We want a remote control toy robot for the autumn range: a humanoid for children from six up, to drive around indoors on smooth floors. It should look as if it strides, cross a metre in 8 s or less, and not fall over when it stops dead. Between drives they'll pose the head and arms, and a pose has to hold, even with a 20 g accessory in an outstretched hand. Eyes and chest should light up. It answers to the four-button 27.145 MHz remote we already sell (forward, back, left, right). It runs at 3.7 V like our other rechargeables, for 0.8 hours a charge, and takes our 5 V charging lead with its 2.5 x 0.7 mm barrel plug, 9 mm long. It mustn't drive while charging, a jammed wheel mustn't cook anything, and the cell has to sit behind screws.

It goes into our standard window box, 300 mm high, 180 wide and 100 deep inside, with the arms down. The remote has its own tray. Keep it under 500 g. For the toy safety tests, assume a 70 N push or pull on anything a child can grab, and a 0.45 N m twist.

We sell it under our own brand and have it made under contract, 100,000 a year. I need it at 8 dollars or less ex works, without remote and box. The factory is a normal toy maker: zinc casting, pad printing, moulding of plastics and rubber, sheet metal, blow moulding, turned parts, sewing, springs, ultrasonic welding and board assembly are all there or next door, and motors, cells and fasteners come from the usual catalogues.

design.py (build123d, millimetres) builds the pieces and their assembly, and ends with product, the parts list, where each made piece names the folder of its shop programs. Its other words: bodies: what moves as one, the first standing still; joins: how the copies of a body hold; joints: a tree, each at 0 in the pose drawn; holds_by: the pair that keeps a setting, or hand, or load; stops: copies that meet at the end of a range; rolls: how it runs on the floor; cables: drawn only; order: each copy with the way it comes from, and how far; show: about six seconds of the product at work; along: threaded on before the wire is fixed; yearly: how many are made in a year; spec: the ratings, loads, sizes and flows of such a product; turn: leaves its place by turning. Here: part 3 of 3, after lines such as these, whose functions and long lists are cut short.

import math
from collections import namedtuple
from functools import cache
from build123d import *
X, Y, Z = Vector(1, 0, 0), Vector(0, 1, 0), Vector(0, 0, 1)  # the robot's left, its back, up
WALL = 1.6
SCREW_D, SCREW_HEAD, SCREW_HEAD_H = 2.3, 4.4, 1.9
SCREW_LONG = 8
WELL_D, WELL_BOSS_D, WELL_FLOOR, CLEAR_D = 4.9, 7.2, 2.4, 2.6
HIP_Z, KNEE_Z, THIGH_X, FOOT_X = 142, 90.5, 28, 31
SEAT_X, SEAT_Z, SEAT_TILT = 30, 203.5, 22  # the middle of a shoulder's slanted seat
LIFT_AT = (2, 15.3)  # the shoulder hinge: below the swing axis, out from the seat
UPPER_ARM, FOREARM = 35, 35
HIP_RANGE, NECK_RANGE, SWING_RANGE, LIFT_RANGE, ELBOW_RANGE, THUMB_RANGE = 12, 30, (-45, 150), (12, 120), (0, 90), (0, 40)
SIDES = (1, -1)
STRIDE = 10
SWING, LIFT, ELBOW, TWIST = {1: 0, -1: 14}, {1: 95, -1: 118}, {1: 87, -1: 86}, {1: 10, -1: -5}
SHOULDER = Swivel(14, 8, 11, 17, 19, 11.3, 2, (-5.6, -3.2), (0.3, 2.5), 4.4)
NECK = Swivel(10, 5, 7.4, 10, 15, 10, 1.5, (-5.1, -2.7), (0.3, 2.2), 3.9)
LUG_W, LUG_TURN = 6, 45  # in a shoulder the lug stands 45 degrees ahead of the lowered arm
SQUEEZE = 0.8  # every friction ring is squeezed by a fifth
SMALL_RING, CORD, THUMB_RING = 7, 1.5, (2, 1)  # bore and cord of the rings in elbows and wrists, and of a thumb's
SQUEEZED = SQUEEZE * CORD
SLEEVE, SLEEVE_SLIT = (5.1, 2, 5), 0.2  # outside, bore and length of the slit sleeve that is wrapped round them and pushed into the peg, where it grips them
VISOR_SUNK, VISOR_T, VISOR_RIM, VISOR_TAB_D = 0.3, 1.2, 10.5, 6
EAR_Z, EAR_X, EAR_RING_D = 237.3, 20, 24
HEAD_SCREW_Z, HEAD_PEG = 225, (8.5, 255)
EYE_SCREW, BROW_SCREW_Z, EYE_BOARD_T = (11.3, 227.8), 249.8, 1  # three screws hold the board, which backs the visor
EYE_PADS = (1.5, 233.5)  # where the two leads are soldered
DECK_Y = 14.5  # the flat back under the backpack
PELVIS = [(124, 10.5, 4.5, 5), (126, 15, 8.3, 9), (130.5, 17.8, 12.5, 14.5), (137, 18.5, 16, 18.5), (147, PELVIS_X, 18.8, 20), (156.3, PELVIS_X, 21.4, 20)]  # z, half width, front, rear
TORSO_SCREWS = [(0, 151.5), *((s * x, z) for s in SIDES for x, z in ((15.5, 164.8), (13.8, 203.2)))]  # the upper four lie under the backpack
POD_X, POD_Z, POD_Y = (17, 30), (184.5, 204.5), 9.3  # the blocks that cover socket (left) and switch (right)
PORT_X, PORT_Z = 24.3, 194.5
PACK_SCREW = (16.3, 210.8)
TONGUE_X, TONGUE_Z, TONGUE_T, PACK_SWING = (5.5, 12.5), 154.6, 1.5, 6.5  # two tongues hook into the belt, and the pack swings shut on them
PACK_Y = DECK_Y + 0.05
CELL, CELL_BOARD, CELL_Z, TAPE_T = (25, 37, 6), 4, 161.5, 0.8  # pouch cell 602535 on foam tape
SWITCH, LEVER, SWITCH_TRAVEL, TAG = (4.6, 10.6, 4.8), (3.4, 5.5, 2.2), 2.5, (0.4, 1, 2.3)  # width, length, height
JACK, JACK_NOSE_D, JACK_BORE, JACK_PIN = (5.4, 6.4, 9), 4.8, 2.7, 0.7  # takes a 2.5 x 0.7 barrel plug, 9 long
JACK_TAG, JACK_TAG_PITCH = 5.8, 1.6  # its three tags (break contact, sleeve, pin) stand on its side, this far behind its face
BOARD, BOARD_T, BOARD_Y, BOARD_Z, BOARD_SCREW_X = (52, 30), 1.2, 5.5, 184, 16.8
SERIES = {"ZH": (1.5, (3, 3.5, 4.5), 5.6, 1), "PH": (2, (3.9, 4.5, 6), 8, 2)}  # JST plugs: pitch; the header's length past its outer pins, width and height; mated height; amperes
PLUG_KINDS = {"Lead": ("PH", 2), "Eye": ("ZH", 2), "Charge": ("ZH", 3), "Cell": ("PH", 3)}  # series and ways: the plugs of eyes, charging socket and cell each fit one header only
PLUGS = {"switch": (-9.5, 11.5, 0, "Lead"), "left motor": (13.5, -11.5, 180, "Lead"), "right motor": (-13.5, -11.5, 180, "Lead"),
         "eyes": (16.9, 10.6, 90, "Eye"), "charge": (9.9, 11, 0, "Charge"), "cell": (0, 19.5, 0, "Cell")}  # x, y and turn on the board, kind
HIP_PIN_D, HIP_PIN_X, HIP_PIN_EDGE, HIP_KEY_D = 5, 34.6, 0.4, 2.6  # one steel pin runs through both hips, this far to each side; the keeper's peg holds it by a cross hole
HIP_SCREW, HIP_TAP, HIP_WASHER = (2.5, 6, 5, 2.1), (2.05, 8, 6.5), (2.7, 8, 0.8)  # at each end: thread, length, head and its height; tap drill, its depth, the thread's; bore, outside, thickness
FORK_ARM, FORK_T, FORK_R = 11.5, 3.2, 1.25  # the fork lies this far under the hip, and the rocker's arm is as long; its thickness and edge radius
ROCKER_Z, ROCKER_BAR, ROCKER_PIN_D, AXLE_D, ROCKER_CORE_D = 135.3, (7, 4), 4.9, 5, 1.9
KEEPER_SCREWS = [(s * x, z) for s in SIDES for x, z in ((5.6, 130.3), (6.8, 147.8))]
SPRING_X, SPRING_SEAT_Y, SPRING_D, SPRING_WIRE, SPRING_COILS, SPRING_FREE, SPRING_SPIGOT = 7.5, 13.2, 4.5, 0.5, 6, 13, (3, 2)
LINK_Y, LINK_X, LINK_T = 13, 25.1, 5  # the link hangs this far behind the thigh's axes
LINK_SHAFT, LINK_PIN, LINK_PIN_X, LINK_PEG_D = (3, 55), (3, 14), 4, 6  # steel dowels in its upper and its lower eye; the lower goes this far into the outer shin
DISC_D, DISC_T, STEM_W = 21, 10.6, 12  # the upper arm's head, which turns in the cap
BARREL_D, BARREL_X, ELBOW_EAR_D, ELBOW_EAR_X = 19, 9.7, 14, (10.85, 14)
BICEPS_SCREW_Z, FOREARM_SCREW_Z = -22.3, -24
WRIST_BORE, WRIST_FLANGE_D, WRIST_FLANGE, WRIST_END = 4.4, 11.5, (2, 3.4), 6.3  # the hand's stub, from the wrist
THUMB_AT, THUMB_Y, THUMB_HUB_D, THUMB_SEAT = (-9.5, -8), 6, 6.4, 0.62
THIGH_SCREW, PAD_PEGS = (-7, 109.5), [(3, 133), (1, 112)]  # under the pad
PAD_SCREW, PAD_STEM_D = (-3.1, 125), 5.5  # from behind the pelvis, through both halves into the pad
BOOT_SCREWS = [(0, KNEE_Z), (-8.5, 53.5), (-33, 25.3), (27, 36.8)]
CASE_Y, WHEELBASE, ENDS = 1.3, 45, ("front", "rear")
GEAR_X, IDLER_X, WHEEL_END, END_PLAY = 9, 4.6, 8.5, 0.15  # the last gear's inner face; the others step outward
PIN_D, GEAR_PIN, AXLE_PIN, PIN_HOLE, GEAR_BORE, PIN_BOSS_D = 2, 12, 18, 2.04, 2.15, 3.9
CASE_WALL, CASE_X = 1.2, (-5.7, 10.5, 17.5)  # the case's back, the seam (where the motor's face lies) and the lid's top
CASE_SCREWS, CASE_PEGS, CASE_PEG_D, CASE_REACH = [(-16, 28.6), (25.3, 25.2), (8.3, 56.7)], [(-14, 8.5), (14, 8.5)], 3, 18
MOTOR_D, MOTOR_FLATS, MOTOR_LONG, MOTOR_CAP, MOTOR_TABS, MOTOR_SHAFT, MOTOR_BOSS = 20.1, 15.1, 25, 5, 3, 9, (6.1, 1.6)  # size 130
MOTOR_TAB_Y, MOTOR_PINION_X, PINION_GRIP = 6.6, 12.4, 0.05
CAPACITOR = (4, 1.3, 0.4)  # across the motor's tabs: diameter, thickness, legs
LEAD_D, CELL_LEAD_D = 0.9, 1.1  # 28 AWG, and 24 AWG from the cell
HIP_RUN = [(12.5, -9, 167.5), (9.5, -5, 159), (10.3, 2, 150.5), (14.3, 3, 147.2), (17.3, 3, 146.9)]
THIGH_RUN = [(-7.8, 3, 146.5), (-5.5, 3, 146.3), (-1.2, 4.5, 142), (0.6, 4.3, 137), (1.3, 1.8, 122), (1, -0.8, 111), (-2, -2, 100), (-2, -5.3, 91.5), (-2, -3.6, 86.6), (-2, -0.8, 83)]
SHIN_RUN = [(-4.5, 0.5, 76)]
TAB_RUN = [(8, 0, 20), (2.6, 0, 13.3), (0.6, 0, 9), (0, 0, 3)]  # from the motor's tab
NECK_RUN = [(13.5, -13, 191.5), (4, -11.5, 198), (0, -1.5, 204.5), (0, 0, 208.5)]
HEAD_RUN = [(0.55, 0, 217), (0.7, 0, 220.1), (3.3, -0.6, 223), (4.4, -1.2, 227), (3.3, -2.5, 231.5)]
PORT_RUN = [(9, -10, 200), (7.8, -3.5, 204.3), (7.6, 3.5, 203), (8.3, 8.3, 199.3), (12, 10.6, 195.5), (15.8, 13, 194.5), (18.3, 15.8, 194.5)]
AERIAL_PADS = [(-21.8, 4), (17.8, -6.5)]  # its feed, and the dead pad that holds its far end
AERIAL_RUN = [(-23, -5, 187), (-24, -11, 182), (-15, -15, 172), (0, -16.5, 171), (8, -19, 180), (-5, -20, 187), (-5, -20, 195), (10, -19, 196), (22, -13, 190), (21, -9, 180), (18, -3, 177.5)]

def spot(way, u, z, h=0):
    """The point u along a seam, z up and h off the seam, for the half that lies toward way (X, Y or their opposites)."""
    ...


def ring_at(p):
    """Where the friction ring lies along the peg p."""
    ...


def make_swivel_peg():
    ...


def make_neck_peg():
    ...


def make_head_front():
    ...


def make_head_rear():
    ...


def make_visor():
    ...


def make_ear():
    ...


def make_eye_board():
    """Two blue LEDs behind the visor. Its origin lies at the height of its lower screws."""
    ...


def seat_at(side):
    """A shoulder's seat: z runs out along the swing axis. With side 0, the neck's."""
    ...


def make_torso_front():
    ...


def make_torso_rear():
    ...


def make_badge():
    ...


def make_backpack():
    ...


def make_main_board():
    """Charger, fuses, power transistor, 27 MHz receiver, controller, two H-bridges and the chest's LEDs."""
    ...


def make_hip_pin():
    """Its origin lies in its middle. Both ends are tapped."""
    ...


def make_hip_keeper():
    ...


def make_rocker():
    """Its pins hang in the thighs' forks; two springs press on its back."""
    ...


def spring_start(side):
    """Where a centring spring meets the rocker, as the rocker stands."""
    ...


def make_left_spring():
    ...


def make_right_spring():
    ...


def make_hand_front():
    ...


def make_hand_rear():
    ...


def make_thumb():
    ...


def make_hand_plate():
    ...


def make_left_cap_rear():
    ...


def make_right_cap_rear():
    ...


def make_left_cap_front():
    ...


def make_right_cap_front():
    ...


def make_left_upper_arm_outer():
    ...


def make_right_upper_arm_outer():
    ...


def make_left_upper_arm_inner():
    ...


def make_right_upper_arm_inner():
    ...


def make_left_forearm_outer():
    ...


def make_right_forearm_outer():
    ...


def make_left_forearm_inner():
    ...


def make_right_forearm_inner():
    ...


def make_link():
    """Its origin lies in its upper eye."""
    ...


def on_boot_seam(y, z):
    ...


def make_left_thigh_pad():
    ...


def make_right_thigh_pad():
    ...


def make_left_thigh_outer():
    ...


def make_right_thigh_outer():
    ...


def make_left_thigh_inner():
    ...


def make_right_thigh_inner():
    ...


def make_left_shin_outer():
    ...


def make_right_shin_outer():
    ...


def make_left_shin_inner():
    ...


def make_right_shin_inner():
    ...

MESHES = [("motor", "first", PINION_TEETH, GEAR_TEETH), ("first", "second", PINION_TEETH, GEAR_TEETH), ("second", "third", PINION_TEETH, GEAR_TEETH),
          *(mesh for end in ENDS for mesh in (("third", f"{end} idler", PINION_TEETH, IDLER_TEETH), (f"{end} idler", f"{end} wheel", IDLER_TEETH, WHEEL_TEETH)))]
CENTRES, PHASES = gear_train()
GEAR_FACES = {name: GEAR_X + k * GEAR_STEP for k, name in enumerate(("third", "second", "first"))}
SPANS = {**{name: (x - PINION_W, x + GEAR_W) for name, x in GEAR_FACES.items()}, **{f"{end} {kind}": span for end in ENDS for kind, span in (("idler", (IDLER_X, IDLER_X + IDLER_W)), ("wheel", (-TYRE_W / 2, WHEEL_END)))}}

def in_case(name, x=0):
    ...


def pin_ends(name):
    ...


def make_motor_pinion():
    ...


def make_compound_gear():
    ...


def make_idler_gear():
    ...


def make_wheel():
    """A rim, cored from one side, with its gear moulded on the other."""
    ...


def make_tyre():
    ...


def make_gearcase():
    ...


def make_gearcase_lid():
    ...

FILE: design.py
# ---------------------------------------------------------------- bought parts

UP = (Align.CENTER, Align.CENTER, Align.MIN)
DOWN = (Align.CENTER, Align.CENTER, Align.MAX)


def make_motor():
    with BuildPart() as motor:
        for less, top, long in ((0, 0, MOTOR_LONG - MOTOR_CAP), (1, MOTOR_CAP - MOTOR_LONG, MOTOR_CAP)):  # can and end cap
            with BuildSketch(Plane.XY.offset(top)):
                Circle((MOTOR_D - less) / 2)
                Rectangle(MOTOR_D + 1, MOTOR_FLATS - less, mode=Mode.INTERSECT)
            extrude(amount=-long)
        fillet(motor.faces().sort_by(Axis.Z)[-1].edges(), 0.9)
        Cylinder(MOTOR_BOSS[0] / 2, MOTOR_BOSS[1], align=UP)
        Cylinder(PIN_D / 2 + 0.02, 2 * MOTOR_BOSS[1] + 2, mode=Mode.SUBTRACT)
        with Locations((0, 0, -MOTOR_LONG)):
            Cylinder(MOTOR_BOSS[0] / 2, MOTOR_TABS / 2, align=DOWN)
            with Locations((-MOTOR_TAB_Y, 0), (MOTOR_TAB_Y, 0)):
                Box(0.4, 2, MOTOR_TABS, align=DOWN)
    return motor.part


def make_motor_shaft():
    with BuildPart() as shaft:
        with Locations((0, 0, MOTOR_SHAFT)):
            Cylinder(PIN_D / 2, MOTOR_SHAFT + MOTOR_BOSS[1] + 0.9, align=DOWN)
        chamfer(shaft.edges().group_by(Axis.Z)[-1], 0.2)
    return shaft.part


def make_screw():
    with BuildPart() as screw:
        with BuildSketch(Plane.XZ):
            Polygon((0, -SCREW_LONG), (0.25, -SCREW_LONG), (SCREW_D / 2, 0.8 * SCREW_D - SCREW_LONG), (SCREW_D / 2, 0), (SCREW_HEAD / 2, 0), (SCREW_HEAD / 2, 1.1), (SCREW_HEAD / 3, SCREW_HEAD_H), (0, SCREW_HEAD_H), align=None)
        revolve(axis=Axis.Z)
        with Locations((0, 0, SCREW_HEAD_H)):
            Box(2.2, 0.5, 0.9, align=DOWN, mode=Mode.SUBTRACT)
            Box(0.5, 2.2, 0.9, align=DOWN, mode=Mode.SUBTRACT)
    return screw.part


def make_dowel(d, long):
    with BuildPart() as dowel:
        Cylinder(d / 2, long, align=UP)
        chamfer(dowel.edges().filter_by(GeomType.CIRCLE), d / 10)
    return dowel.part


def make_ring(bore, cord=CORD):
    with BuildPart() as ring:
        Torus((bore + cord) / 2, cord / 2)
    return ring.part


def make_sleeve():
    with BuildPart() as sleeve:
        Cylinder(SLEEVE[0] / 2, SLEEVE[2], align=UP)
        Hole(SLEEVE[1] / 2)
        Box(SLEEVE_SLIT, SLEEVE[0], SLEEVE[2], align=(Align.CENTER, Align.MIN, Align.MIN), mode=Mode.SUBTRACT)
    return sleeve.part


def make_hip_screw():
    d, long, head, high = HIP_SCREW
    with BuildPart() as screw:
        with BuildSketch(Plane.XZ):
            Polygon((0, -long), (d / 2 - 0.3, -long), (d / 2, 0.3 - long), (d / 2, 0), (head / 2, 0), (head / 2, 0.9), (0.29 * head, high), (0, high), align=None)
        revolve(axis=Axis.Z)
        with Locations((0, 0, high)):
            Box(2.6, 0.6, 1, align=DOWN, mode=Mode.SUBTRACT)
            Box(0.6, 2.6, 1, align=DOWN, mode=Mode.SUBTRACT)
    return screw.part


def make_hip_washer():
    bore, outside, thick = HIP_WASHER
    with BuildPart() as washer:
        Cylinder(outside / 2, thick, align=UP)
        Hole(bore / 2)
    return washer.part


def make_capacitor():
    """A ceramic disc whose bent legs lie against the motor's two tabs; it has the motor's origin."""
    d, thick, leg = CAPACITOR
    with BuildPart() as capacitor, Locations((0, 0, thick / 2 - MOTOR_LONG - MOTOR_TABS)):
        Cylinder(d / 2, thick)
        Box(2 * MOTOR_TAB_Y - leg, leg, leg)
        with GridLocations(2 * (MOTOR_TAB_Y - leg), 0, 2, 1):
            Box(leg, d / 2, leg)
    return capacitor.part


def make_cell():
    with BuildPart() as cell:
        with Locations((0, (CELL[1] - CELL_BOARD) / 2, 0)):
            Box(CELL[0], CELL[1] - CELL_BOARD, CELL[2], align=UP)
        fillet(cell.edges().filter_by(Axis.Y), 0.3 * CELL[2])
        with Locations((0, CELL[1] - CELL_BOARD / 2, CELL[2] / 2)):
            Box(CELL[0] - 4, CELL_BOARD, 0.8 * CELL[2])  # protection board and thermistor under tape
    return cell.part


def make_cell_tape():
    with BuildPart() as tape:
        with Locations((0, (CELL[1] - CELL_BOARD) / 2, 0)):
            Box(CELL[0] - 6, CELL[1] - 12, TAPE_T, align=UP)
    return tape.part


def make_switch_body():
    """Its face lies on z = 0; the lever slides along y."""
    with BuildPart() as body:
        Box(*SWITCH, align=DOWN)
        Box(LEVER[0] + 0.2, LEVER[1] + SWITCH_TRAVEL, 1.5, align=DOWN, mode=Mode.SUBTRACT)
        with Locations((0, 0, -SWITCH[2])), GridLocations(0, SWITCH_TRAVEL, 1, 3):
            Box(*TAG, align=DOWN)
    return body.part


def make_switch_lever():
    with BuildPart() as lever:
        with Locations((0, 0, -1.45)):
            Box(LEVER[0], LEVER[1], LEVER[2] + 1.45, align=UP)
        chamfer(lever.edges().group_by(Axis.Z)[-1], 0.3)
    return lever.part


def make_charging_socket():
    with BuildPart() as jack:
        Box(*JACK, align=DOWN)
        Cylinder(JACK_NOSE_D / 2, WALL, align=UP)
        with BuildSketch(Plane.XY.offset(WALL)):
            Circle(JACK_BORE / 2)
            Circle(JACK_PIN / 2, mode=Mode.SUBTRACT)
        extrude(amount=0.6 - WALL - JACK[2], mode=Mode.SUBTRACT)
        with Locations(((JACK[0] + TAG[2]) / 2, 0, -JACK_TAG)), GridLocations(0, JACK_TAG_PITCH, 1, 3):
            Box(TAG[2], TAG[0], TAG[1])
    return jack.part


def plug_sizes(kind):
    """Length, width and height of a header, and the height with its plug in."""
    series, ways = PLUG_KINDS[kind]
    pitch, (past, wide, high), mated, _ = SERIES[series]
    return past + pitch * (ways - 1), wide, high, mated


def make_board_socket(kind):
    long, wide, high, mated = plug_sizes(kind)
    with BuildPart() as header:
        Box(long, wide, high, align=UP)
        with Locations((0, 0, 1.5)):
            Box(long - 1, wide - 1, mated, align=UP, mode=Mode.SUBTRACT)
        with Locations((0, wide / 2, 2.5)):
            Box(1.2, 2, mated, align=UP, mode=Mode.SUBTRACT)  # keyway
    return header.part


def make_lead_plug(kind):
    long, wide, _, mated = plug_sizes(kind)
    with BuildPart() as plug:
        with Locations((0, 0, 1.5)):
            Box(long - 0.98, wide - 0.98, mated - 1.5, align=UP)
        with Locations((0, 0, mated)):
            Box(long, wide, 1, align=DOWN)
        with Locations((0, wide / 2 - 0.5, 3)):
            Box(1, 1, mated - 3.5, align=UP)  # key
    return plug.part



def facing(at, way):
    return Plane(at, z_dir=way).location


def in_well(at, way):
    return facing(at + way * WELL_FLOOR, way)


def mirrored(side, v):
    return Vector(side * v.X, v.Y, v.Z)


STEP = Vector(0, 0, KNEE_Z - HIP_Z).rotate(Axis.X, -STRIDE) + Z * (HIP_Z - KNEE_Z)
TORSO = Pos(0, 0, -STEP.Z)
PACK_AT = TORSO * Pos(0, PACK_Y, 0)
BOARD_AT = TORSO * Pos(0, BOARD_Y, BOARD_Z) * Plane.XZ.location
EYES_AT = TORSO * Pos(0, EYE_BOARD_T - VISOR_RIM, EYE_SCREW[1]) * Plane.XZ.location
TAPE_AT = TORSO * Plane((0, DECK_Y, CELL_Z), x_dir=-X, z_dir=Y).location
CELL_AT = TAPE_AT * Pos(0, 0, TAPE_T)
PORT_AT = {s: PACK_AT * Plane((s * PORT_X, POD_Y - WALL, PORT_Z), x_dir=-X, z_dir=Y).location for s in SIDES}
PLUG_AT = {name: BOARD_AT * (Pos(x, y, 0) * Rot(180, 0, 0) if name == "cell" else Pos(x, y, BOARD_T) * Rot(0, 0, turn)) for name, (x, y, turn, _) in PLUGS.items()}
ROCKER_AT = TORSO * Pos(0, 0, ROCKER_Z) * Rot(0, 0, -STRIDE)
SPRING_AT = {s: TORSO * facing(spring_start(s), Y) for s in SIDES}
THIGH_AT = {s: TORSO * Pos(s * THIGH_X, 0, HIP_Z) * Rot(-s * STRIDE, 0, 0) * Pos(0, 0, -HIP_Z) for s in SIDES}
LINK_AT = {s: TORSO * Pos(s * LINK_X, LINK_Y, HIP_Z) * Rot(-s * STRIDE, 0, 0) * Plane.YZ.location for s in SIDES}
SHIN_AT = {s: Pos(s * FOOT_X, s * STEP.Y, 0) for s in SIDES}
CASE_AT = {s: SHIN_AT[s] * Pos(0, CASE_Y, 0) for s in SIDES}
CAP_AT = {s: TORSO * seat_at(s) * Rot(0, 0, -s * SWING[s]) for s in SIDES}

UPPER_AT = {s: CAP_AT[s] * Pos(s * LIFT_AT[0], 0, LIFT_AT[1]) * Rot(0, -s * (90 - SEAT_TILT + LIFT[s]), 0) for s in SIDES}
FORE_AT = {s: UPPER_AT[s] * Pos(0, 0, -UPPER_ARM) * Rot(-ELBOW[s], 0, 0) for s in SIDES}
HAND_AT = {s: FORE_AT[s] * Pos(0, 0, -FOREARM) * Rot(0, 0, 90 - 90 * s + TWIST[s]) for s in SIDES}
THUMB_PLACE = {s: HAND_AT[s] * Pos(spot(Y, *THUMB_AT)) for s in SIDES}
SWIVEL_AT = {s: CAP_AT[s] * Rot(0, 0, s * LUG_TURN - 90) for s in SIDES}
NECK_AT = TORSO * seat_at(0) * Rot(0, 0, 90)
HIP_END_AT = {s: TORSO * facing((s * HIP_PIN_X, 0, HIP_Z), X * s) for s in SIDES}
SWIVEL_RINGS = [at for s in SIDES for at in (SWIVEL_AT[s] * Pos(0, 0, ring_at(SHOULDER)), UPPER_AT[s] * facing(Y * (DISC_T + SQUEEZE * SHOULDER.cord) / 2, Y))]
ARM_RINGS = [at for s in SIDES for at in (FORE_AT[s] * facing(X * -s * (BARREL_X + ELBOW_EAR_X[0]) / 2, X), HAND_AT[s] * Pos(0, 0, WRIST_FLANGE[1] + SQUEEZED / 2))]
SCREWS = {("torso", 0): [TORSO * in_well(spot(Y, *at), Y) for at in TORSO_SCREWS], ("pack", 0): [PACK_AT * in_well(spot(Y, s * PACK_SCREW[0], PACK_SCREW[1]), Y) for s in SIDES],
          ("head", 0): [TORSO * in_well(Z * HEAD_SCREW_Z, Y)], ("eyes", 0): [EYES_AT * facing(at, -Z) for at in (X * EYE_SCREW[0], X * -EYE_SCREW[0], Y * (BROW_SCREW_Z - EYE_SCREW[1]))],
          ("board", 0): [BOARD_AT * Pos(s * BOARD_SCREW_X, 0, BOARD_T) for s in SIDES], ("keeper", 0): [TORSO * in_well(spot(Y, *at), -Y) for at in KEEPER_SCREWS]}
for s in SIDES:
    SCREWS["cap", s] = [UPPER_AT[s] * in_well(Vector(), Y)]
    SCREWS["upper arm", s] = [UPPER_AT[s] * in_well(Z * BICEPS_SCREW_Z, X * -s)]
    SCREWS["forearm", s] = [FORE_AT[s] * in_well(Z * z, X * -s) for z in (0, FOREARM_SCREW_Z)]
    SCREWS["thigh", s] = [THIGH_AT[s] * in_well(spot(X, *THIGH_SCREW), X * s)]
    SCREWS["pad", s] = [THIGH_AT[s] * in_well(spot(X, *PAD_SCREW), X * -s)]
    SCREWS["shin", s] = [SHIN_AT[s] * in_well(mirrored(s, on_boot_seam(*at)), X * -s) for at in BOOT_SCREWS]
    SCREWS["case", s] = [CASE_AT[s] * in_well(Vector(CASE_X[1], *at), X) for at in CASE_SCREWS]


def on_axle(side, name, x):
    return CASE_AT[side] * Pos(in_case(name, x)) * Plane.YZ.location * Rot(0, 0, PHASES[name])


if __name__ == "__main__":
    swivel_peg, ear, thumb, hand_plate, hand_front, hand_rear, link = make_swivel_peg(), make_ear(), make_thumb(), make_hand_plate(), make_hand_front(), make_hand_rear(), make_link()
    case, lid, pinion, gear, idler, wheel, tyre = make_gearcase(), make_gearcase_lid(), make_motor_pinion(), make_compound_gear(), make_idler_gear(), make_wheel(), make_tyre()
    motor, shaft, pin, axle_pin, screw = make_motor(), make_motor_shaft(), make_dowel(PIN_D, GEAR_PIN), make_dowel(PIN_D, AXLE_PIN), make_screw()
    large_ring, small_ring, thumb_ring, capacitor, header, plug = make_ring(SHOULDER.d, SHOULDER.cord), make_ring(SMALL_RING), make_ring(*THUMB_RING), make_capacitor(), make_board_socket("Lead"), make_lead_plug("Lead")
    link_pin, hip_washer, hip_screw = make_dowel(*LINK_PIN), make_hip_washer(), make_hip_screw()
    assembly = Compound(children=[
        TORSO * make_torso_rear(),  # Torso rear-1
        TORSO * make_torso_front(),  # Torso front-1
        TORSO * make_badge(),  # Badge-1
        PACK_AT * make_backpack(),  # Backpack-1
        TORSO * make_head_front(),  # Head front-1
        TORSO * make_head_rear(),  # Head rear-1
        TORSO * make_visor(),  # Visor-1
        EYES_AT * make_eye_board(),  # Eye board-1
        *[TORSO * facing((s * EAR_X, 0, EAR_Z), X * s) * ear for s in SIDES],  # Ear
        *[SWIVEL_AT[s] * swivel_peg for s in SIDES],  # Swivel peg
        *[at * large_ring for at in SWIVEL_RINGS],  # Swivel ring
        NECK_AT * make_neck_peg(),  # Neck peg-1
        NECK_AT * Pos(0, 0, NECK.end - SLEEVE[2]) * make_sleeve(),  # Lead sleeve-1
        NECK_AT * Pos(0, 0, ring_at(NECK)) * make_ring(NECK.d, NECK.cord),  # Neck ring-1
        CAP_AT[1] * make_left_cap_front(),  # Left cap front-1
        CAP_AT[1] * make_left_cap_rear(),  # Left cap rear-1
        CAP_AT[-1] * make_right_cap_front(),  # Right cap front-1
        CAP_AT[-1] * make_right_cap_rear(),  # Right cap rear-1
        UPPER_AT[1] * make_left_upper_arm_outer(),  # Left upper arm outer-1
        UPPER_AT[1] * make_left_upper_arm_inner(),  # Left upper arm inner-1
        UPPER_AT[-1] * make_right_upper_arm_outer(),  # Right upper arm outer-1
        UPPER_AT[-1] * make_right_upper_arm_inner(),  # Right upper arm inner-1
        FORE_AT[1] * make_left_forearm_outer(),  # Left forearm outer-1
        FORE_AT[1] * make_left_forearm_inner(),  # Left forearm inner-1
        FORE_AT[-1] * make_right_forearm_outer(),  # Right forearm outer-1
        FORE_AT[-1] * make_right_forearm_inner(),  # Right forearm inner-1
        *[at * small_ring for at in ARM_RINGS],  # Arm ring
        *[HAND_AT[s] * hand_front for s in SIDES],  # Hand front
        *[HAND_AT[s] * hand_rear for s in SIDES],  # Hand rear
        *[HAND_AT[s] * hand_plate for s in SIDES],  # Hand plate
        *[THUMB_PLACE[s] * thumb for s in SIDES],  # Thumb
        *[THUMB_PLACE[s] * facing(Y * (THUMB_Y + (0.15 - THUMB_SEAT) / 2), Y) * thumb_ring for s in SIDES],  # Thumb ring
        *[THUMB_PLACE[s] * facing(Y * (-AXLE_PIN / 2), Y) * axle_pin for s in SIDES],  # Thumb pin
        ROCKER_AT * make_rocker(),  # Rocker-1
        SPRING_AT[1] * make_left_spring(),  # Left spring-1
        SPRING_AT[-1] * make_right_spring(),  # Right spring-1
        TORSO * facing((-LINK_SHAFT[1] / 2, LINK_Y, HIP_Z), X) * make_dowel(*LINK_SHAFT),  # Link shaft-1
        TORSO * Pos(0, 0, HIP_Z) * Rot(0, 90, 0) * make_hip_pin(),  # Hip pin-1
        TORSO * make_hip_keeper(),  # Hip keeper-1
        *[HIP_END_AT[s] * hip_washer for s in SIDES],  # Hip washer
        *[HIP_END_AT[s] * Pos(0, 0, HIP_WASHER[2]) * hip_screw for s in SIDES],  # Hip screw
        *[SHIN_AT[s] * facing(mirrored(s, on_boot_seam(LINK_Y, KNEE_Z) + X * LINK_PIN_X), X * -s) * link_pin for s in SIDES],  # Link pin
        *[LINK_AT[s] * link for s in SIDES],  # Link
        THIGH_AT[1] * make_left_thigh_outer(),  # Left thigh outer-1
        THIGH_AT[1] * make_left_thigh_inner(),  # Left thigh inner-1
        THIGH_AT[1] * make_left_thigh_pad(),  # Left thigh pad-1
        THIGH_AT[-1] * make_right_thigh_outer(),  # Right thigh outer-1
        THIGH_AT[-1] * make_right_thigh_inner(),  # Right thigh inner-1
        THIGH_AT[-1] * make_right_thigh_pad(),  # Right thigh pad-1
        SHIN_AT[1] * make_left_shin_outer(),  # Left shin outer-1
        SHIN_AT[1] * make_left_shin_inner(),  # Left shin inner-1
        SHIN_AT[-1] * make_right_shin_outer(),  # Right shin outer-1
        SHIN_AT[-1] * make_right_shin_inner(),  # Right shin inner-1
        *[CASE_AT[s] * case for s in SIDES],  # Gearcase
        *[CASE_AT[s] * lid for s in SIDES],  # Gearcase lid
        *[on_axle(s, "motor", CASE_X[1]) * motor for s in SIDES],  # Motor
        *[on_axle(s, "motor", CASE_X[1]) * shaft for s in SIDES],  # Motor shaft
        *[on_axle(s, "motor", CASE_X[1]) * capacitor for s in SIDES],  # Motor capacitor
        *[on_axle(s, "motor", MOTOR_PINION_X) * pinion for s in SIDES],  # Motor pinion
        *[on_axle(s, name, x) * gear for s in SIDES for name, x in GEAR_FACES.items()],  # Compound gear
        *[on_axle(s, f"{end} idler", IDLER_X) * idler for s in SIDES for end in ENDS],  # Idler gear
        *[on_axle(s, f"{end} wheel", 0) * wheel for s in SIDES for end in ENDS],  # Wheel
        *[on_axle(s, f"{end} wheel", 0) * tyre for s in SIDES for end in ENDS],  # Tyre
        *[on_axle(s, name, pin_ends(name)[0]) * pin for s in SIDES for name in SPANS if "wheel" not in name],  # Gear pin
        *[on_axle(s, name, pin_ends(name)[0]) * axle_pin for s in SIDES for name in SPANS if "wheel" in name],  # Axle pin
        BOARD_AT * make_main_board(),  # Main board-1
        *[at * header for name, at in PLUG_AT.items() if PLUGS[name][3] == "Lead"],  # Lead header
        *[at * plug for name, at in PLUG_AT.items() if PLUGS[name][3] == "Lead"],  # Lead plug
        PLUG_AT["eyes"] * make_board_socket("Eye"),  # Eye header-1
        PLUG_AT["eyes"] * make_lead_plug("Eye"),  # Eye plug-1
        PLUG_AT["charge"] * make_board_socket("Charge"),  # Charge header-1
        PLUG_AT["charge"] * make_lead_plug("Charge"),  # Charge plug-1
        PLUG_AT["cell"] * make_board_socket("Cell"),  # Cell header-1
        PLUG_AT["cell"] * make_lead_plug("Cell"),  # Cell plug-1
        TAPE_AT * make_cell_tape(),  # Cell tape-1
        CELL_AT * make_cell(),  # Cell-1
        PORT_AT[1] * make_charging_socket(),  # Charging socket-1
        PORT_AT[-1] * make_switch_body(),  # Switch body-1
        PORT_AT[-1] * Pos(0, SWITCH_TRAVEL / 2, 0) * make_switch_lever(),  # Switch lever-1
        *[at * screw for group in SCREWS.values() for at in group],  # Screw
    ])


# ---------------------------------------------------------------- the product

def point(frame, *at):
    return [round(v, 3) for v in (frame * Pos(*at)).position]


def heading(frame, way):
    return [round(v, 5) for v in (frame * Pos(way)).position - frame.position]


def copies(name, side, each=1):
    """The copies on one side, of a piece that has this many on each."""
    return [f"{name}-{(side < 0) * each + k + 1}" for k in range(each)]


def screws(*groups):
    order = [key for key, group in SCREWS.items() for _ in group]
    return [f"Screw-{k + 1}" for k, key in enumerate(order) if key in groups]


def hinge(name, on, moves, frame, axis, span=None, now=0, **more):
    return {"name": name, "type": "hinge", "on": on, "moves": moves, "at": point(frame, 0, 0, 0), "axis": heading(frame, axis), **({"range": [v - now for v in span]} if span else {}), **more}


def put(what, frame=Pos(), way=None, travel=30):
    return {"put": [what] if isinstance(what, str) else what, **({"from": heading(frame, way), "travel": travel} if way else {})}


def made(name, material, finish):
    return {name: {"folder": name.lower().replace(" ", "_"), "material": material, "finish": finish}}


def lead(colour, *runs, d=LEAD_D, leaves=-Y):
    """A wire from the main board along runs of (body, frame, points)."""
    way = [(body, (frame * Pos(at)).position) for body, frame, points in runs for at in points]
    steps = [(b - a).normalized() for (_, a), (_, b) in zip(way, way[1:])]
    along = [leaves, *((a + b).normalized() for a, b in zip(steps, steps[1:])), steps[-1]]
    return {"d": d, "finish": f"{colour} plastic", "through": [[body, point(Pos(), at), heading(Pos(), to)] for (body, at), to in zip(way, along)]}


def from_plug(name, pin):
    series, ways = PLUG_KINDS[PLUGS[name][3]]
    pitch, _, mated, _ = SERIES[series]
    return "torso", PLUG_AT[name], [(pitch * (pin - (ways - 1) / 2), 0, mated)]


def motor_lead(s, pin):
    side, lane, tab = NAMES[s], LEAD_D * (0.55 - 1.1 * pin), in_case("motor", CASE_X[1] - MOTOR_LONG - MOTOR_TABS + 0.3) + Y * MOTOR_TAB_Y * (2 * pin - 1)
    run = lambda points, shift: [mirrored(s, Vector(p) + shift * lane) for p in points]
    return lead(COLOURS[pin], from_plug(f"{side} motor", pin), ("torso", TORSO, run(HIP_RUN[:2], X) + run(HIP_RUN[2:], Y)), (f"{side} thigh", THIGH_AT[s], run(THIGH_RUN[:2], Y) + run(THIGH_RUN[2:], X)),
                (f"{side} shin", SHIN_AT[s], run(SHIN_RUN, X)), (f"{side} shin", CASE_AT[s], [tab + step for step in TAB_RUN] + [tab]))


def eye_lead(pin):
    s = 1 - 2 * pin
    return lead(COLOURS[pin], from_plug("eyes", pin), ("torso", TORSO, [Vector(p) + Y * s * 0.6 for p in NECK_RUN[:2]] + [Vector(p) + X * s * 0.6 for p in NECK_RUN[2:]]),
                ("head", TORSO, [mirrored(s, Vector(p)) for p in HEAD_RUN]), ("head", EYES_AT, [(s * EYE_PADS[0], EYE_PADS[1] - EYE_SCREW[1], z) for z in (-3, 0)]))


def port_lead(s, pin):
    lane = 1 - pin if s > 0 else 0.5 - pin
    tag = Vector(0, (1 - pin) * SWITCH_TRAVEL, -SWITCH[2] - TAG[2] / 2) if s < 0 else Vector((JACK[0] + TAG[2]) / 2, lane * JACK_TAG_PITCH, -JACK_TAG)
    run = [mirrored(s, Vector(p) + Z * lane * (1 if k < len(PORT_RUN) - 2 else JACK_TAG_PITCH)) for k, p in enumerate(PORT_RUN)]
    return lead(("yellow", *COLOURS[::-1])[pin] if s > 0 else "yellow", from_plug("charge" if s > 0 else "switch", pin), ("torso", TORSO, run), ("torso", PORT_AT[s], [tag]))


def cell_lead(pin):
    x = SERIES["PH"][0] * (pin - 1)
    return lead((*COLOURS, "yellow")[pin], from_plug("cell", pin), ("torso", CELL_AT, [(-x, CELL[1] + 3.5, CELL[2] / 2 - 1.3), (-x, CELL[1], CELL[2] / 2)]), d=CELL_LEAD_D, leaves=Y)


def side_of(s):
    """Bodies, joins, joints, stops, couples and steps of assembly of one arm and one leg."""
    side, out = NAMES[s], X * s
    own = lambda name: f"{side.title()} {name}-1"
    swivel, hand_front, hand_rear, plate, thumb, thumb_ring, thumb_pin, link, link_pin, washer, case, lid, motor, shaft, capacitor, pinion = (copies(name, s)[0] for name in (
        "Swivel peg", "Hand front", "Hand rear", "Hand plate", "Thumb", "Thumb ring", "Thumb pin", "Link", "Link pin", "Hip washer", "Gearcase", "Gearcase lid", "Motor", "Motor shaft", "Motor capacitor", "Motor pinion"))
    swivel_ring, lift_ring, elbow_ring, wrist_ring = *copies("Swivel ring", s, 2), *copies("Arm ring", s, 2)
    wheels, tyres, idlers, gears, pins = copies("Wheel", s, 2), copies("Tyre", s, 2), copies("Idler gear", s, 2), copies("Compound gear", s, 3), copies("Gear pin", s, 5) + copies("Axle pin", s, 2)
    train = {"motor": [pinion, shaft], **{name: [gear] for name, gear in zip(GEAR_FACES, gears)}, **{f"{end} idler": [idler] for end, idler in zip(ENDS, idlers)}, **{f"{end} wheel": list(pair) for end, *pair in zip(ENDS, wheels, tyres)}}
    axle = lambda name: f"{side} {name}" + " gear" * (name in GEAR_FACES)
    bodies = {"cap": [own("cap front"), own("cap rear"), swivel, lift_ring, *screws(("cap", s))], "upper arm": [own("upper arm outer"), own("upper arm inner"), *screws(("upper arm", s))],
              "forearm": [own("forearm outer"), own("forearm inner"), elbow_ring, wrist_ring, *screws(("forearm", s))], "hand": [hand_front, hand_rear, plate, thumb_ring, thumb_pin], "thumb": [thumb],
              "thigh": [own("thigh outer"), own("thigh inner"), own("thigh pad"), *screws(("thigh", s), ("pad", s))], "link": [link],
              "shin": [own("shin outer"), own("shin inner"), link_pin, case, lid, motor, capacitor, *pins, *screws(("shin", s), ("case", s))]}
    joins = [[hand_front, hand_rear, "glue"], [pinion, shaft, "press"], [capacitor, motor, "solder"],  # the hand's seam is solvent cemented
             *([tyre, wheel, "press"] for tyre, wheel in zip(tyres, wheels))]  # a tyre is stretched on
    hip, knee = THIGH_AT[s] * Pos(0, 0, HIP_Z), THIGH_AT[s] * Pos(0, 0, KNEE_Z)
    stride = (-HIP_RANGE, HIP_RANGE)
    joints = [hinge(f"{side} swing", "torso", f"{side} cap", CAP_AT[s], Z * -s, SWING_RANGE, SWING[s], holds_by=[swivel_ring, swivel]),
              hinge(f"{side} lift", f"{side} cap", f"{side} upper arm", UPPER_AT[s], Y * -s, LIFT_RANGE, LIFT[s], holds_by=[lift_ring, own("upper arm outer")]),
              hinge(f"{side} elbow", f"{side} upper arm", f"{side} forearm", FORE_AT[s], -X, ELBOW_RANGE, ELBOW[s], holds_by=[elbow_ring, own("upper arm inner")]),
              hinge(f"{side} wrist", f"{side} forearm", f"{side} hand", HAND_AT[s], Z, holds_by=[wrist_ring, hand_front]),
              hinge(f"{side} thumb", f"{side} hand", f"{side} thumb", THUMB_PLACE[s], Y, THUMB_RANGE, holds_by=[thumb_ring, thumb]),
              hinge(f"{side} hip", "torso", f"{side} thigh", hip, -X, stride, s * STRIDE),
              hinge(f"{side} knee", f"{side} thigh", f"{side} shin", knee, X, stride, s * STRIDE),
              hinge(f"{side} link", "torso", f"{side} link", LINK_AT[s], -Z, stride, s * STRIDE),
              *(hinge(axle(name), f"{side} shin", axle(name), on_axle(s, name, sum(SPANS.get(name, CASE_X[1:])) / 2), Z) for name in train)]
    meeting = {"swing": [[swivel, "Torso rear-1"]] * 2, "lift": [[own(f"upper arm {half}"), own("cap front")] for half in ("inner", "outer")], "elbow": [[own("forearm outer"), own("upper arm outer")]] * 2,
               "thumb": [[thumb, hand_front]] * 2, "hip": [[own("thigh inner"), f"Torso {half}-1"] for half in ("rear", "front")]}
    stops = [{"joint": joint["name"], "at": end, "between": pair} for joint in joints for end, pair in zip(joint.get("range", ()), meeting.get(joint["name"].split()[1], ()))]
    couples = []
    for driver, follower, a, b in MESHES[::-1]:  # the rear wheel's turn gives all the others
        if "front" not in follower:
            driver, follower, a, b = follower, driver, b, a
        couples.append({"follows": axle(follower), "drive": axle(driver), "ratio": -a / b, "between": [train[follower][0], train[driver][0]]})
    hand, arm, cap = HAND_AT[s], FORE_AT[s], CAP_AT[s]
    steps = [*({"group": f"{side} {end} wheel", "steps": [put(wheel), put(tyre, way=-X, travel=12)]} for end, wheel, tyre in zip(ENDS, wheels, tyres)),
             {"group": f"{side} motor", "steps": [put([motor, shaft]), put(pinion, way=X, travel=12), put(capacitor, way=-X, travel=10)]},
             {"group": f"{side} drive", "steps": [put(case), put(f"@{side} motor", way=X), put(pins, way=X), *(put(f"@{side} {end} wheel", way=X) for end in ENDS), put(idlers, way=X), *(put(gear, way=X) for gear in gears), put(lid, way=X), put(screws(("case", s)), way=X)]},
             {"group": f"{side} leg", "steps": [put(own("shin outer")), put(f"@{side} drive", way=-out, travel=50), put(own("thigh outer"), way=-out, travel=50), put(link_pin, way=-out), put(link, way=-out),
                                                put(own("thigh inner"), way=-out), put(own("shin inner"), way=-out, travel=40), put(screws(("shin", s)), way=-out, travel=40),
                                                put(screws(("thigh", s)), way=out), put(washer, way=out), put(own("thigh pad"), way=out), put(screws(("pad", s)), way=-out)]},
             {"group": f"{side} hand", "steps": [put(hand_front), put(thumb_pin, hand, Y), put([thumb, plate], hand, Y), put(thumb_ring, hand, Y), put(hand_rear, hand, Y), put(wrist_ring, hand, Z, 10)]},
             {"group": f"{side} upper arm", "steps": [put(own("upper arm outer")), put(own("upper arm inner"), arm, -out), put(screws(("upper arm", s)), arm, -out)]},
             {"group": f"{side} arm", "steps": [put(own("forearm outer")), put(f"@{side} hand", arm, -out), put(f"@{side} upper arm", arm, -out), put(elbow_ring, arm, -out), put(own("forearm inner"), arm, -out), put(screws(("forearm", s)), arm, -out)]},
             {"group": f"{side} cap rear", "steps": [put(own("cap rear")), put(lift_ring, cap, -Y, 10)]},
             {"group": f"{side} shoulder", "steps": [put(own("cap front")), put(f"@{side} arm", cap, Y, 60), put(swivel, cap, Y), put(f"@{side} cap rear", cap, Y), put(screws(("cap", s)), cap, Y), put(swivel_ring, cap, -Z, 10)]}]
    return {"bodies": {**{f"{side} {name}": parts for name, parts in bodies.items()}, **{axle(name): parts for name, parts in train.items()}}, "joins": joins, "joints": joints, "stops": stops, "couples": couples, "order": steps,
            "loops": [{"between": [f"{side} link", f"{side} shin"], "at": point(LINK_AT[s], 0, KNEE_Z - HIP_Z, 0), "axis": [1, 0, 0]},
                      {"between": [f"{side} thigh", "rocker"], "type": "slot", "at": point(ROCKER_AT, s * FORK_ARM, 0, HIP_Z - FORK_ARM - ROCKER_Z), "axis": [0, 0, 1], "along": heading(THIGH_AT[s], (out + Z).normalized())}],  # the rocker's pin crosses the fork and slides along both prong and pin
            "springs": [{"copy": own("spring"), "from": ["rocker", point(SPRING_AT[s], 0, 0, 0)], "to": ["torso", point(TORSO, s * SPRING_X, SPRING_SEAT_Y, ROCKER_Z)]}],
            "drives": [{"joint": f"{side} rear wheel", "by": [motor, shaft], "rated": 0.03, "peak": 0.1, "speed": 900}],
            "tools": [{"on": hand_front, "at": point(hand, -4, 0, -20), "payload_kg": 0.02}],
            "wheels": [[f"{side} {end} wheel", tyre] for end, tyre in zip(ENDS, tyres)]}


ABUSE = (70, 0.45)  # N and N m: the pull and the twist of the toy safety tests
NAMES, COLOURS = {1: "left", -1: "right"}, ("red", "black")
LEFT, RIGHT = side_of(1), side_of(-1)
BOTH = {key: [*LEFT[key], *RIGHT[key]] for key in LEFT}
WHITE, BLUE, NATURAL = "white plastic", "#1446d8 plastic", "#ece8dc plastic"
MOTOR = "small brushed DC motor 130, 3.7 V, 13000 rpm, knurled shaft"
SLIDE_SWITCH = "slide switch SPDT 0.3 A, red"
HEADERS, LEAD_PLUGS = ([f"{kind} {part}-{k + 1}" for kind in PLUG_KINDS for k in range(sum(kind == plug[3] for plug in PLUGS.values()))] for part in ("header", "plug"))

product = {
    "name": "Remote control toy humanoid robot",
    "yearly": 100000,
    "pieces": {
        **{k: v for names, material, finish in (
            (["Torso front", "Torso rear", "Backpack", "Head front", "Head rear", "Hand front", "Hand rear", "Thumb", "Hip keeper", "Gearcase", "Gearcase lid"], "ABS", WHITE),
            ([f"{side} {limb} {half}" for side in ("Left", "Right") for limb in ("upper arm", "forearm", "thigh", "shin") for half in ("outer", "inner")], "ABS", WHITE),
            (["Badge", "Ear", "Hand plate", *(f"{side} {name}" for side in ("Left", "Right") for name in ("cap front", "cap rear", "thigh pad"))], "ABS", BLUE),
            (["Visor"], "PC", "#16161a plastic"),  # smoked: it looks black, and lets the LEDs through
            (["Link", "Wheel"], "acetal (POM)", "black plastic"), (["Swivel peg", "Neck peg", "Rocker", "Compound gear"], "acetal (POM)", WHITE),
            (["Motor pinion", "Idler gear"], "PA6", NATURAL), (["Tyre"], "rubber", "black rubber"), (["Hip pin"], "cold-heading steel C10C", "zinc steel"),
            (["Left spring", "Right spring"], "spring steel", "steel"), (["Main board", "Eye board"], "FR4", "green plastic")) for name in names for k, v in made(name, material, finish).items()},
        "Screw": {"bought": f"TAPPING {SCREW_D}x{SCREW_LONG}"},
        "Gear pin": {"bought": f"ISO2338 {PIN_D}x{GEAR_PIN}"},
        **{name: {"bought": f"ISO2338 {PIN_D}x{AXLE_PIN}"} for name in ("Axle pin", "Thumb pin")},
        "Link shaft": {"bought": "ISO2338 {}x{}".format(*LINK_SHAFT)},
        "Link pin": {"bought": "ISO2338 {}x{}".format(*LINK_PIN)},
        "Hip screw": {"bought": "ISO7045 M{}x{}".format(*HIP_SCREW)},  # with a patch of thread lock
        "Hip washer": {"bought": "large washer DIN 9021, {} x {} x {}".format(*HIP_WASHER), "material": "steel", "finish": "zinc steel", "grams": 0.28},
        **{name: {"bought": f"ORING {p.d}x{p.cord}"} for name, p in (("Swivel ring", SHOULDER), ("Neck ring", NECK))},
        "Arm ring": {"bought": f"ORING {SMALL_RING}x{CORD}"},
        "Thumb ring": {"bought": "ORING {}x{}".format(*THUMB_RING)},
        "Lead sleeve": {"bought": "slit silicone sleeve {} x {} x {}".format(*SLEEVE), "material": "silicone", "finish": "black rubber", "grams": 0.1},
        "Motor capacitor": {"bought": "ceramic disc capacitor 100 nF 50 V", "material": "copper", "finish": "#c8823c plastic", "grams": 0.1},
        "Motor": {"bought": MOTOR, "material": "steel", "finish": "zinc steel", "grams": 16.6},
        "Motor shaft": {"bought": MOTOR, "material": "steel", "finish": "steel", "grams": 0.27},
        "Cell": {"bought": "lithium polymer cell 602535, 3.7 V 500 mAh 10 C, with protection board and thermistor", "material": "aluminium", "finish": "aluminium", "grams": 11},
        "Cell tape": {"bought": "double-sided foam tape 19 x 25 x 0.8", "material": "foam", "finish": "white plastic", "grams": 0.05},
        "Switch body": {"bought": SLIDE_SWITCH, "material": "steel", "finish": "zinc steel", "grams": 0.6},
        "Switch lever": {"bought": SLIDE_SWITCH, "material": "PA6", "finish": "#d01818 plastic", "grams": 0.06},
        "Charging socket": {"bought": "DC socket 2.5 x 0.7 with break contact, 5 V 1 A", "material": "PA6", "finish": "black plastic", "grams": 0.6},
        **{f"{kind} {part}": {"bought": f"JST {series} {ways}-way {sold}, {SERIES[series][3]} A", "material": "PA6", "finish": NATURAL, "grams": round(0.015 * ways * SERIES[series][0] ** 2, 2)}
           for kind, (series, ways) in PLUG_KINDS.items() for part, sold in (("header", "header"), ("plug", "plug housing"))},
    },
    "bodies": {"torso": ["Torso rear-1"], "head": ["Head front-1", "Head rear-1", "Visor-1", "Eye board-1", "Ear-1", "Ear-2", "Neck peg-1", "Lead sleeve-1", *screws(("head", 0), ("eyes", 0))],
               "rocker": ["Rocker-1"], "switch": ["Switch lever-1"], **LEFT["bodies"], **RIGHT["bodies"]},
    "joins": [["Badge-1", "Torso front-1", "glue"], ["Lead sleeve-1", "Neck peg-1", "press"], *([part, "Torso rear-1", "press"] for part in ("Charging socket-1", "Switch body-1")), ["Cell tape-1", "Torso rear-1", "glue"], ["Cell-1", "Cell tape-1", "glue"],  # the badge is solvent cemented, and the tape self-adhesive
              *([header, "Main board-1", "solder"] for header in HEADERS), *([plug, header, "press"] for plug, header in zip(LEAD_PLUGS, HEADERS)), *BOTH["joins"]],  # a plug holds by its friction lock, and comes out again
    "joints": [hinge("neck", "torso", "head", NECK_AT, Z, (-NECK_RANGE, NECK_RANGE), holds_by=["Neck ring-1", "Neck peg-1"]), *BOTH["joints"],
               hinge("rocker", "torso", "rocker", ROCKER_AT, -Z, (-HIP_RANGE, HIP_RANGE), STRIDE),
               {"name": "switch", "type": "slide", "on": "torso", "moves": "switch", "at": point(PORT_AT[-1], 0, 0, 0), "axis": [0, 0, 1], "range": [-SWITCH_TRAVEL, 0], "holds_by": ["Switch body-1", "Switch lever-1"]}],
    "stops": [*({"joint": "neck", "at": s * NECK_RANGE, "between": ["Neck peg-1", "Torso rear-1"]} for s in SIDES), *({"joint": "switch", "at": at, "between": ["Switch lever-1", "Switch body-1"]} for at in (-SWITCH_TRAVEL, 0)), *BOTH["stops"]],
    **{key: BOTH[key] for key in ("loops", "couples", "springs", "drives", "tools")},
    # Rails: the cell (3.7 V, 500 mAh, 5 A at most) lies behind a resettable fuse of 1.1 A. The socket brings 5 V, 0.25 A through a diode to its charger, which shuts off above 6.6 V and bears 30 V.
    # A transistor of 4 A feeds the switched rail from the fuse; its gate's 40 uA pass the slide switch and the socket's break contact, so that a charging plug turns all else off.
    # Each motor (0.25 A running, 0.95 A stalled) hangs on its own DRV8837 bridge (1.8 A) and resettable fuse (holds 0.35 A, trips by 0.7 A), by a red and a black lead through pelvis, thigh and knee.
    # The switched rail lights the chest LED (11 mA) and, by two leads through the neck, the eye board (7 mA an LED). A red LED beside the chest's shows that the cell is charging.
    # A regulator gives 2.5 V, 3 mA to the controller and, through a filter, to the receiver, which the aerial feeds.
    # There is no brake, encoder or stop button: the switch cuts the motors off. The remote, and the controller's program that stops them when its signal ends, are left out
    "cables": [*(wire for pin in (0, 1) for wire in (*(motor_lead(s, pin) for s in SIDES), eye_lead(pin), port_lead(-1, pin))), *(wire for pin in range(3) for wire in (port_lead(1, pin), cell_lead(pin))),
               lead("white", ("torso", BOARD_AT, [(*AERIAL_PADS[0], BOARD_T)]), ("torso", TORSO, AERIAL_RUN), ("torso", BOARD_AT, [(*AERIAL_PADS[1], BOARD_T)]))],
    "rolls": {"along": [0, -1, 0], "wheels": BOTH["wheels"]},
    # Each pair of leads comes with its plug on, and is soldered to its motor, board, switch or socket first. The plugs pass the slot in a motor's cup and the windows in the deck;
    # all else is laid in from the side: along the open thigh and into its notch, into the slits of the neck's peg and sleeve, and into the open torso. The receiver's coil is tuned before the chest goes on
    "order": [*BOTH["order"],
              {"group": "neck", "steps": [put("Neck peg-1"), put("Lead sleeve-1", way=Z, travel=10)]},
              {"group": "head", "steps": [put("Head front-1"), put("Visor-1", way=Y), put("Eye board-1", way=Y), put(screws(("eyes", 0)), way=Y), put(["Ear-1", "Ear-2"], way=Y), put("@neck", way=Y), put("Head rear-1", way=Y), put(screws(("head", 0)), way=Y), put("Neck ring-1", way=-Z, travel=10)]},
              {"group": "board", "steps": [put("Main board-1"), put(HEADERS[:-1], way=-Y, travel=10), put(HEADERS[-1], way=Y, travel=10)]},
              {"group": "chest", "steps": [put("Torso front-1"), put("Badge-1", way=-Y, travel=10)]},
              put("Torso rear-1"), put("Charging socket-1", way=Y, travel=15), put(["Switch body-1", "Switch lever-1"], way=Y, travel=15), put("@board", way=-Y), put(screws(("board", 0)), way=-Y),
              put(["Left spring-1", "Right spring-1"], way=-Y), put("Hip pin-1", way=-Y), put("Rocker-1", way=-Y), put("Hip keeper-1", way=-Y), put(screws(("keeper", 0)), way=-Y), put("Link shaft-1", way=X, travel=60),
              *(step for s in SIDES for step in (put(f"@{NAMES[s]} leg", way=X * s, travel=40), put(copies("Hip screw", s), way=X * s))),
              *(put(f"@{NAMES[s]} shoulder", way=-Y, travel=50) for s in SIDES), put("@head", way=-Y, travel=50), put(LEAD_PLUGS[:-1], way=-Y, travel=15),
              put("@chest", way=-Y, travel=40), put(screws(("torso", 0)), way=Y), put(LEAD_PLUGS[-1], way=Y, travel=15), put("Cell tape-1", way=Y, travel=10), put("Cell-1", way=Y, travel=10),
              {"put": ["Backpack-1"], "turn": {"at": point(PACK_AT, 0, TONGUE_T, PELVIS[-1][0]), "axis": [-1, 0, 0], "angle": PACK_SWING}, "path": [[0, 0.25, 2], [0, 20, 0]]}, put(screws(("pack", 0)), way=Y)],
    "show": [{"light": True, "seconds": 0.4}, {"move": {"roll": 40, "left hip": -2 * STRIDE}, "seconds": 0.7}, {"move": {"roll": 80, "left hip": 0}, "seconds": 0.7},
             {"move": {"left lift": -60, "right lift": -80, "left elbow": -60, "right elbow": -60, "neck": 25}, "seconds": 1.2},
             {"move": {"left swing": 100, "right swing": 90, "left wrist": 80, "right wrist": -80, "left thumb": 35, "right thumb": 35, "neck": -25}, "seconds": 1.3},
             {"move": {"roll": 0, "left swing": 0, "right swing": 0, "left lift": 0, "right lift": 0, "left elbow": 0, "right elbow": 0, "left wrist": 0, "right wrist": 0, "left thumb": 0, "right thumb": 0, "neck": 0}, "seconds": 1.6}],
    "spec": {"grams": 420, "volts": 3.7, "run_hours": 0.8,
             # The toy would tip long before these: they stand for a child who holds it in the other hand
             "loads": [*({"joint": name, "newton_metres": ABUSE[1]} for name in ("neck", "left swing", "left lift", "left elbow", "left hip")),
                       *({"on": copy, "newtons": ABUSE[0], "way": way} for copy, way in (("Head front-1", [0, 0, -1]), ("Visor-1", [0, 1, 0]), ("Left thigh pad-1", [1, 0, 0]), ("Backpack-1", [0, 1, 0]), ("Left shin outer-1", [0, 0, -1])))]},
}
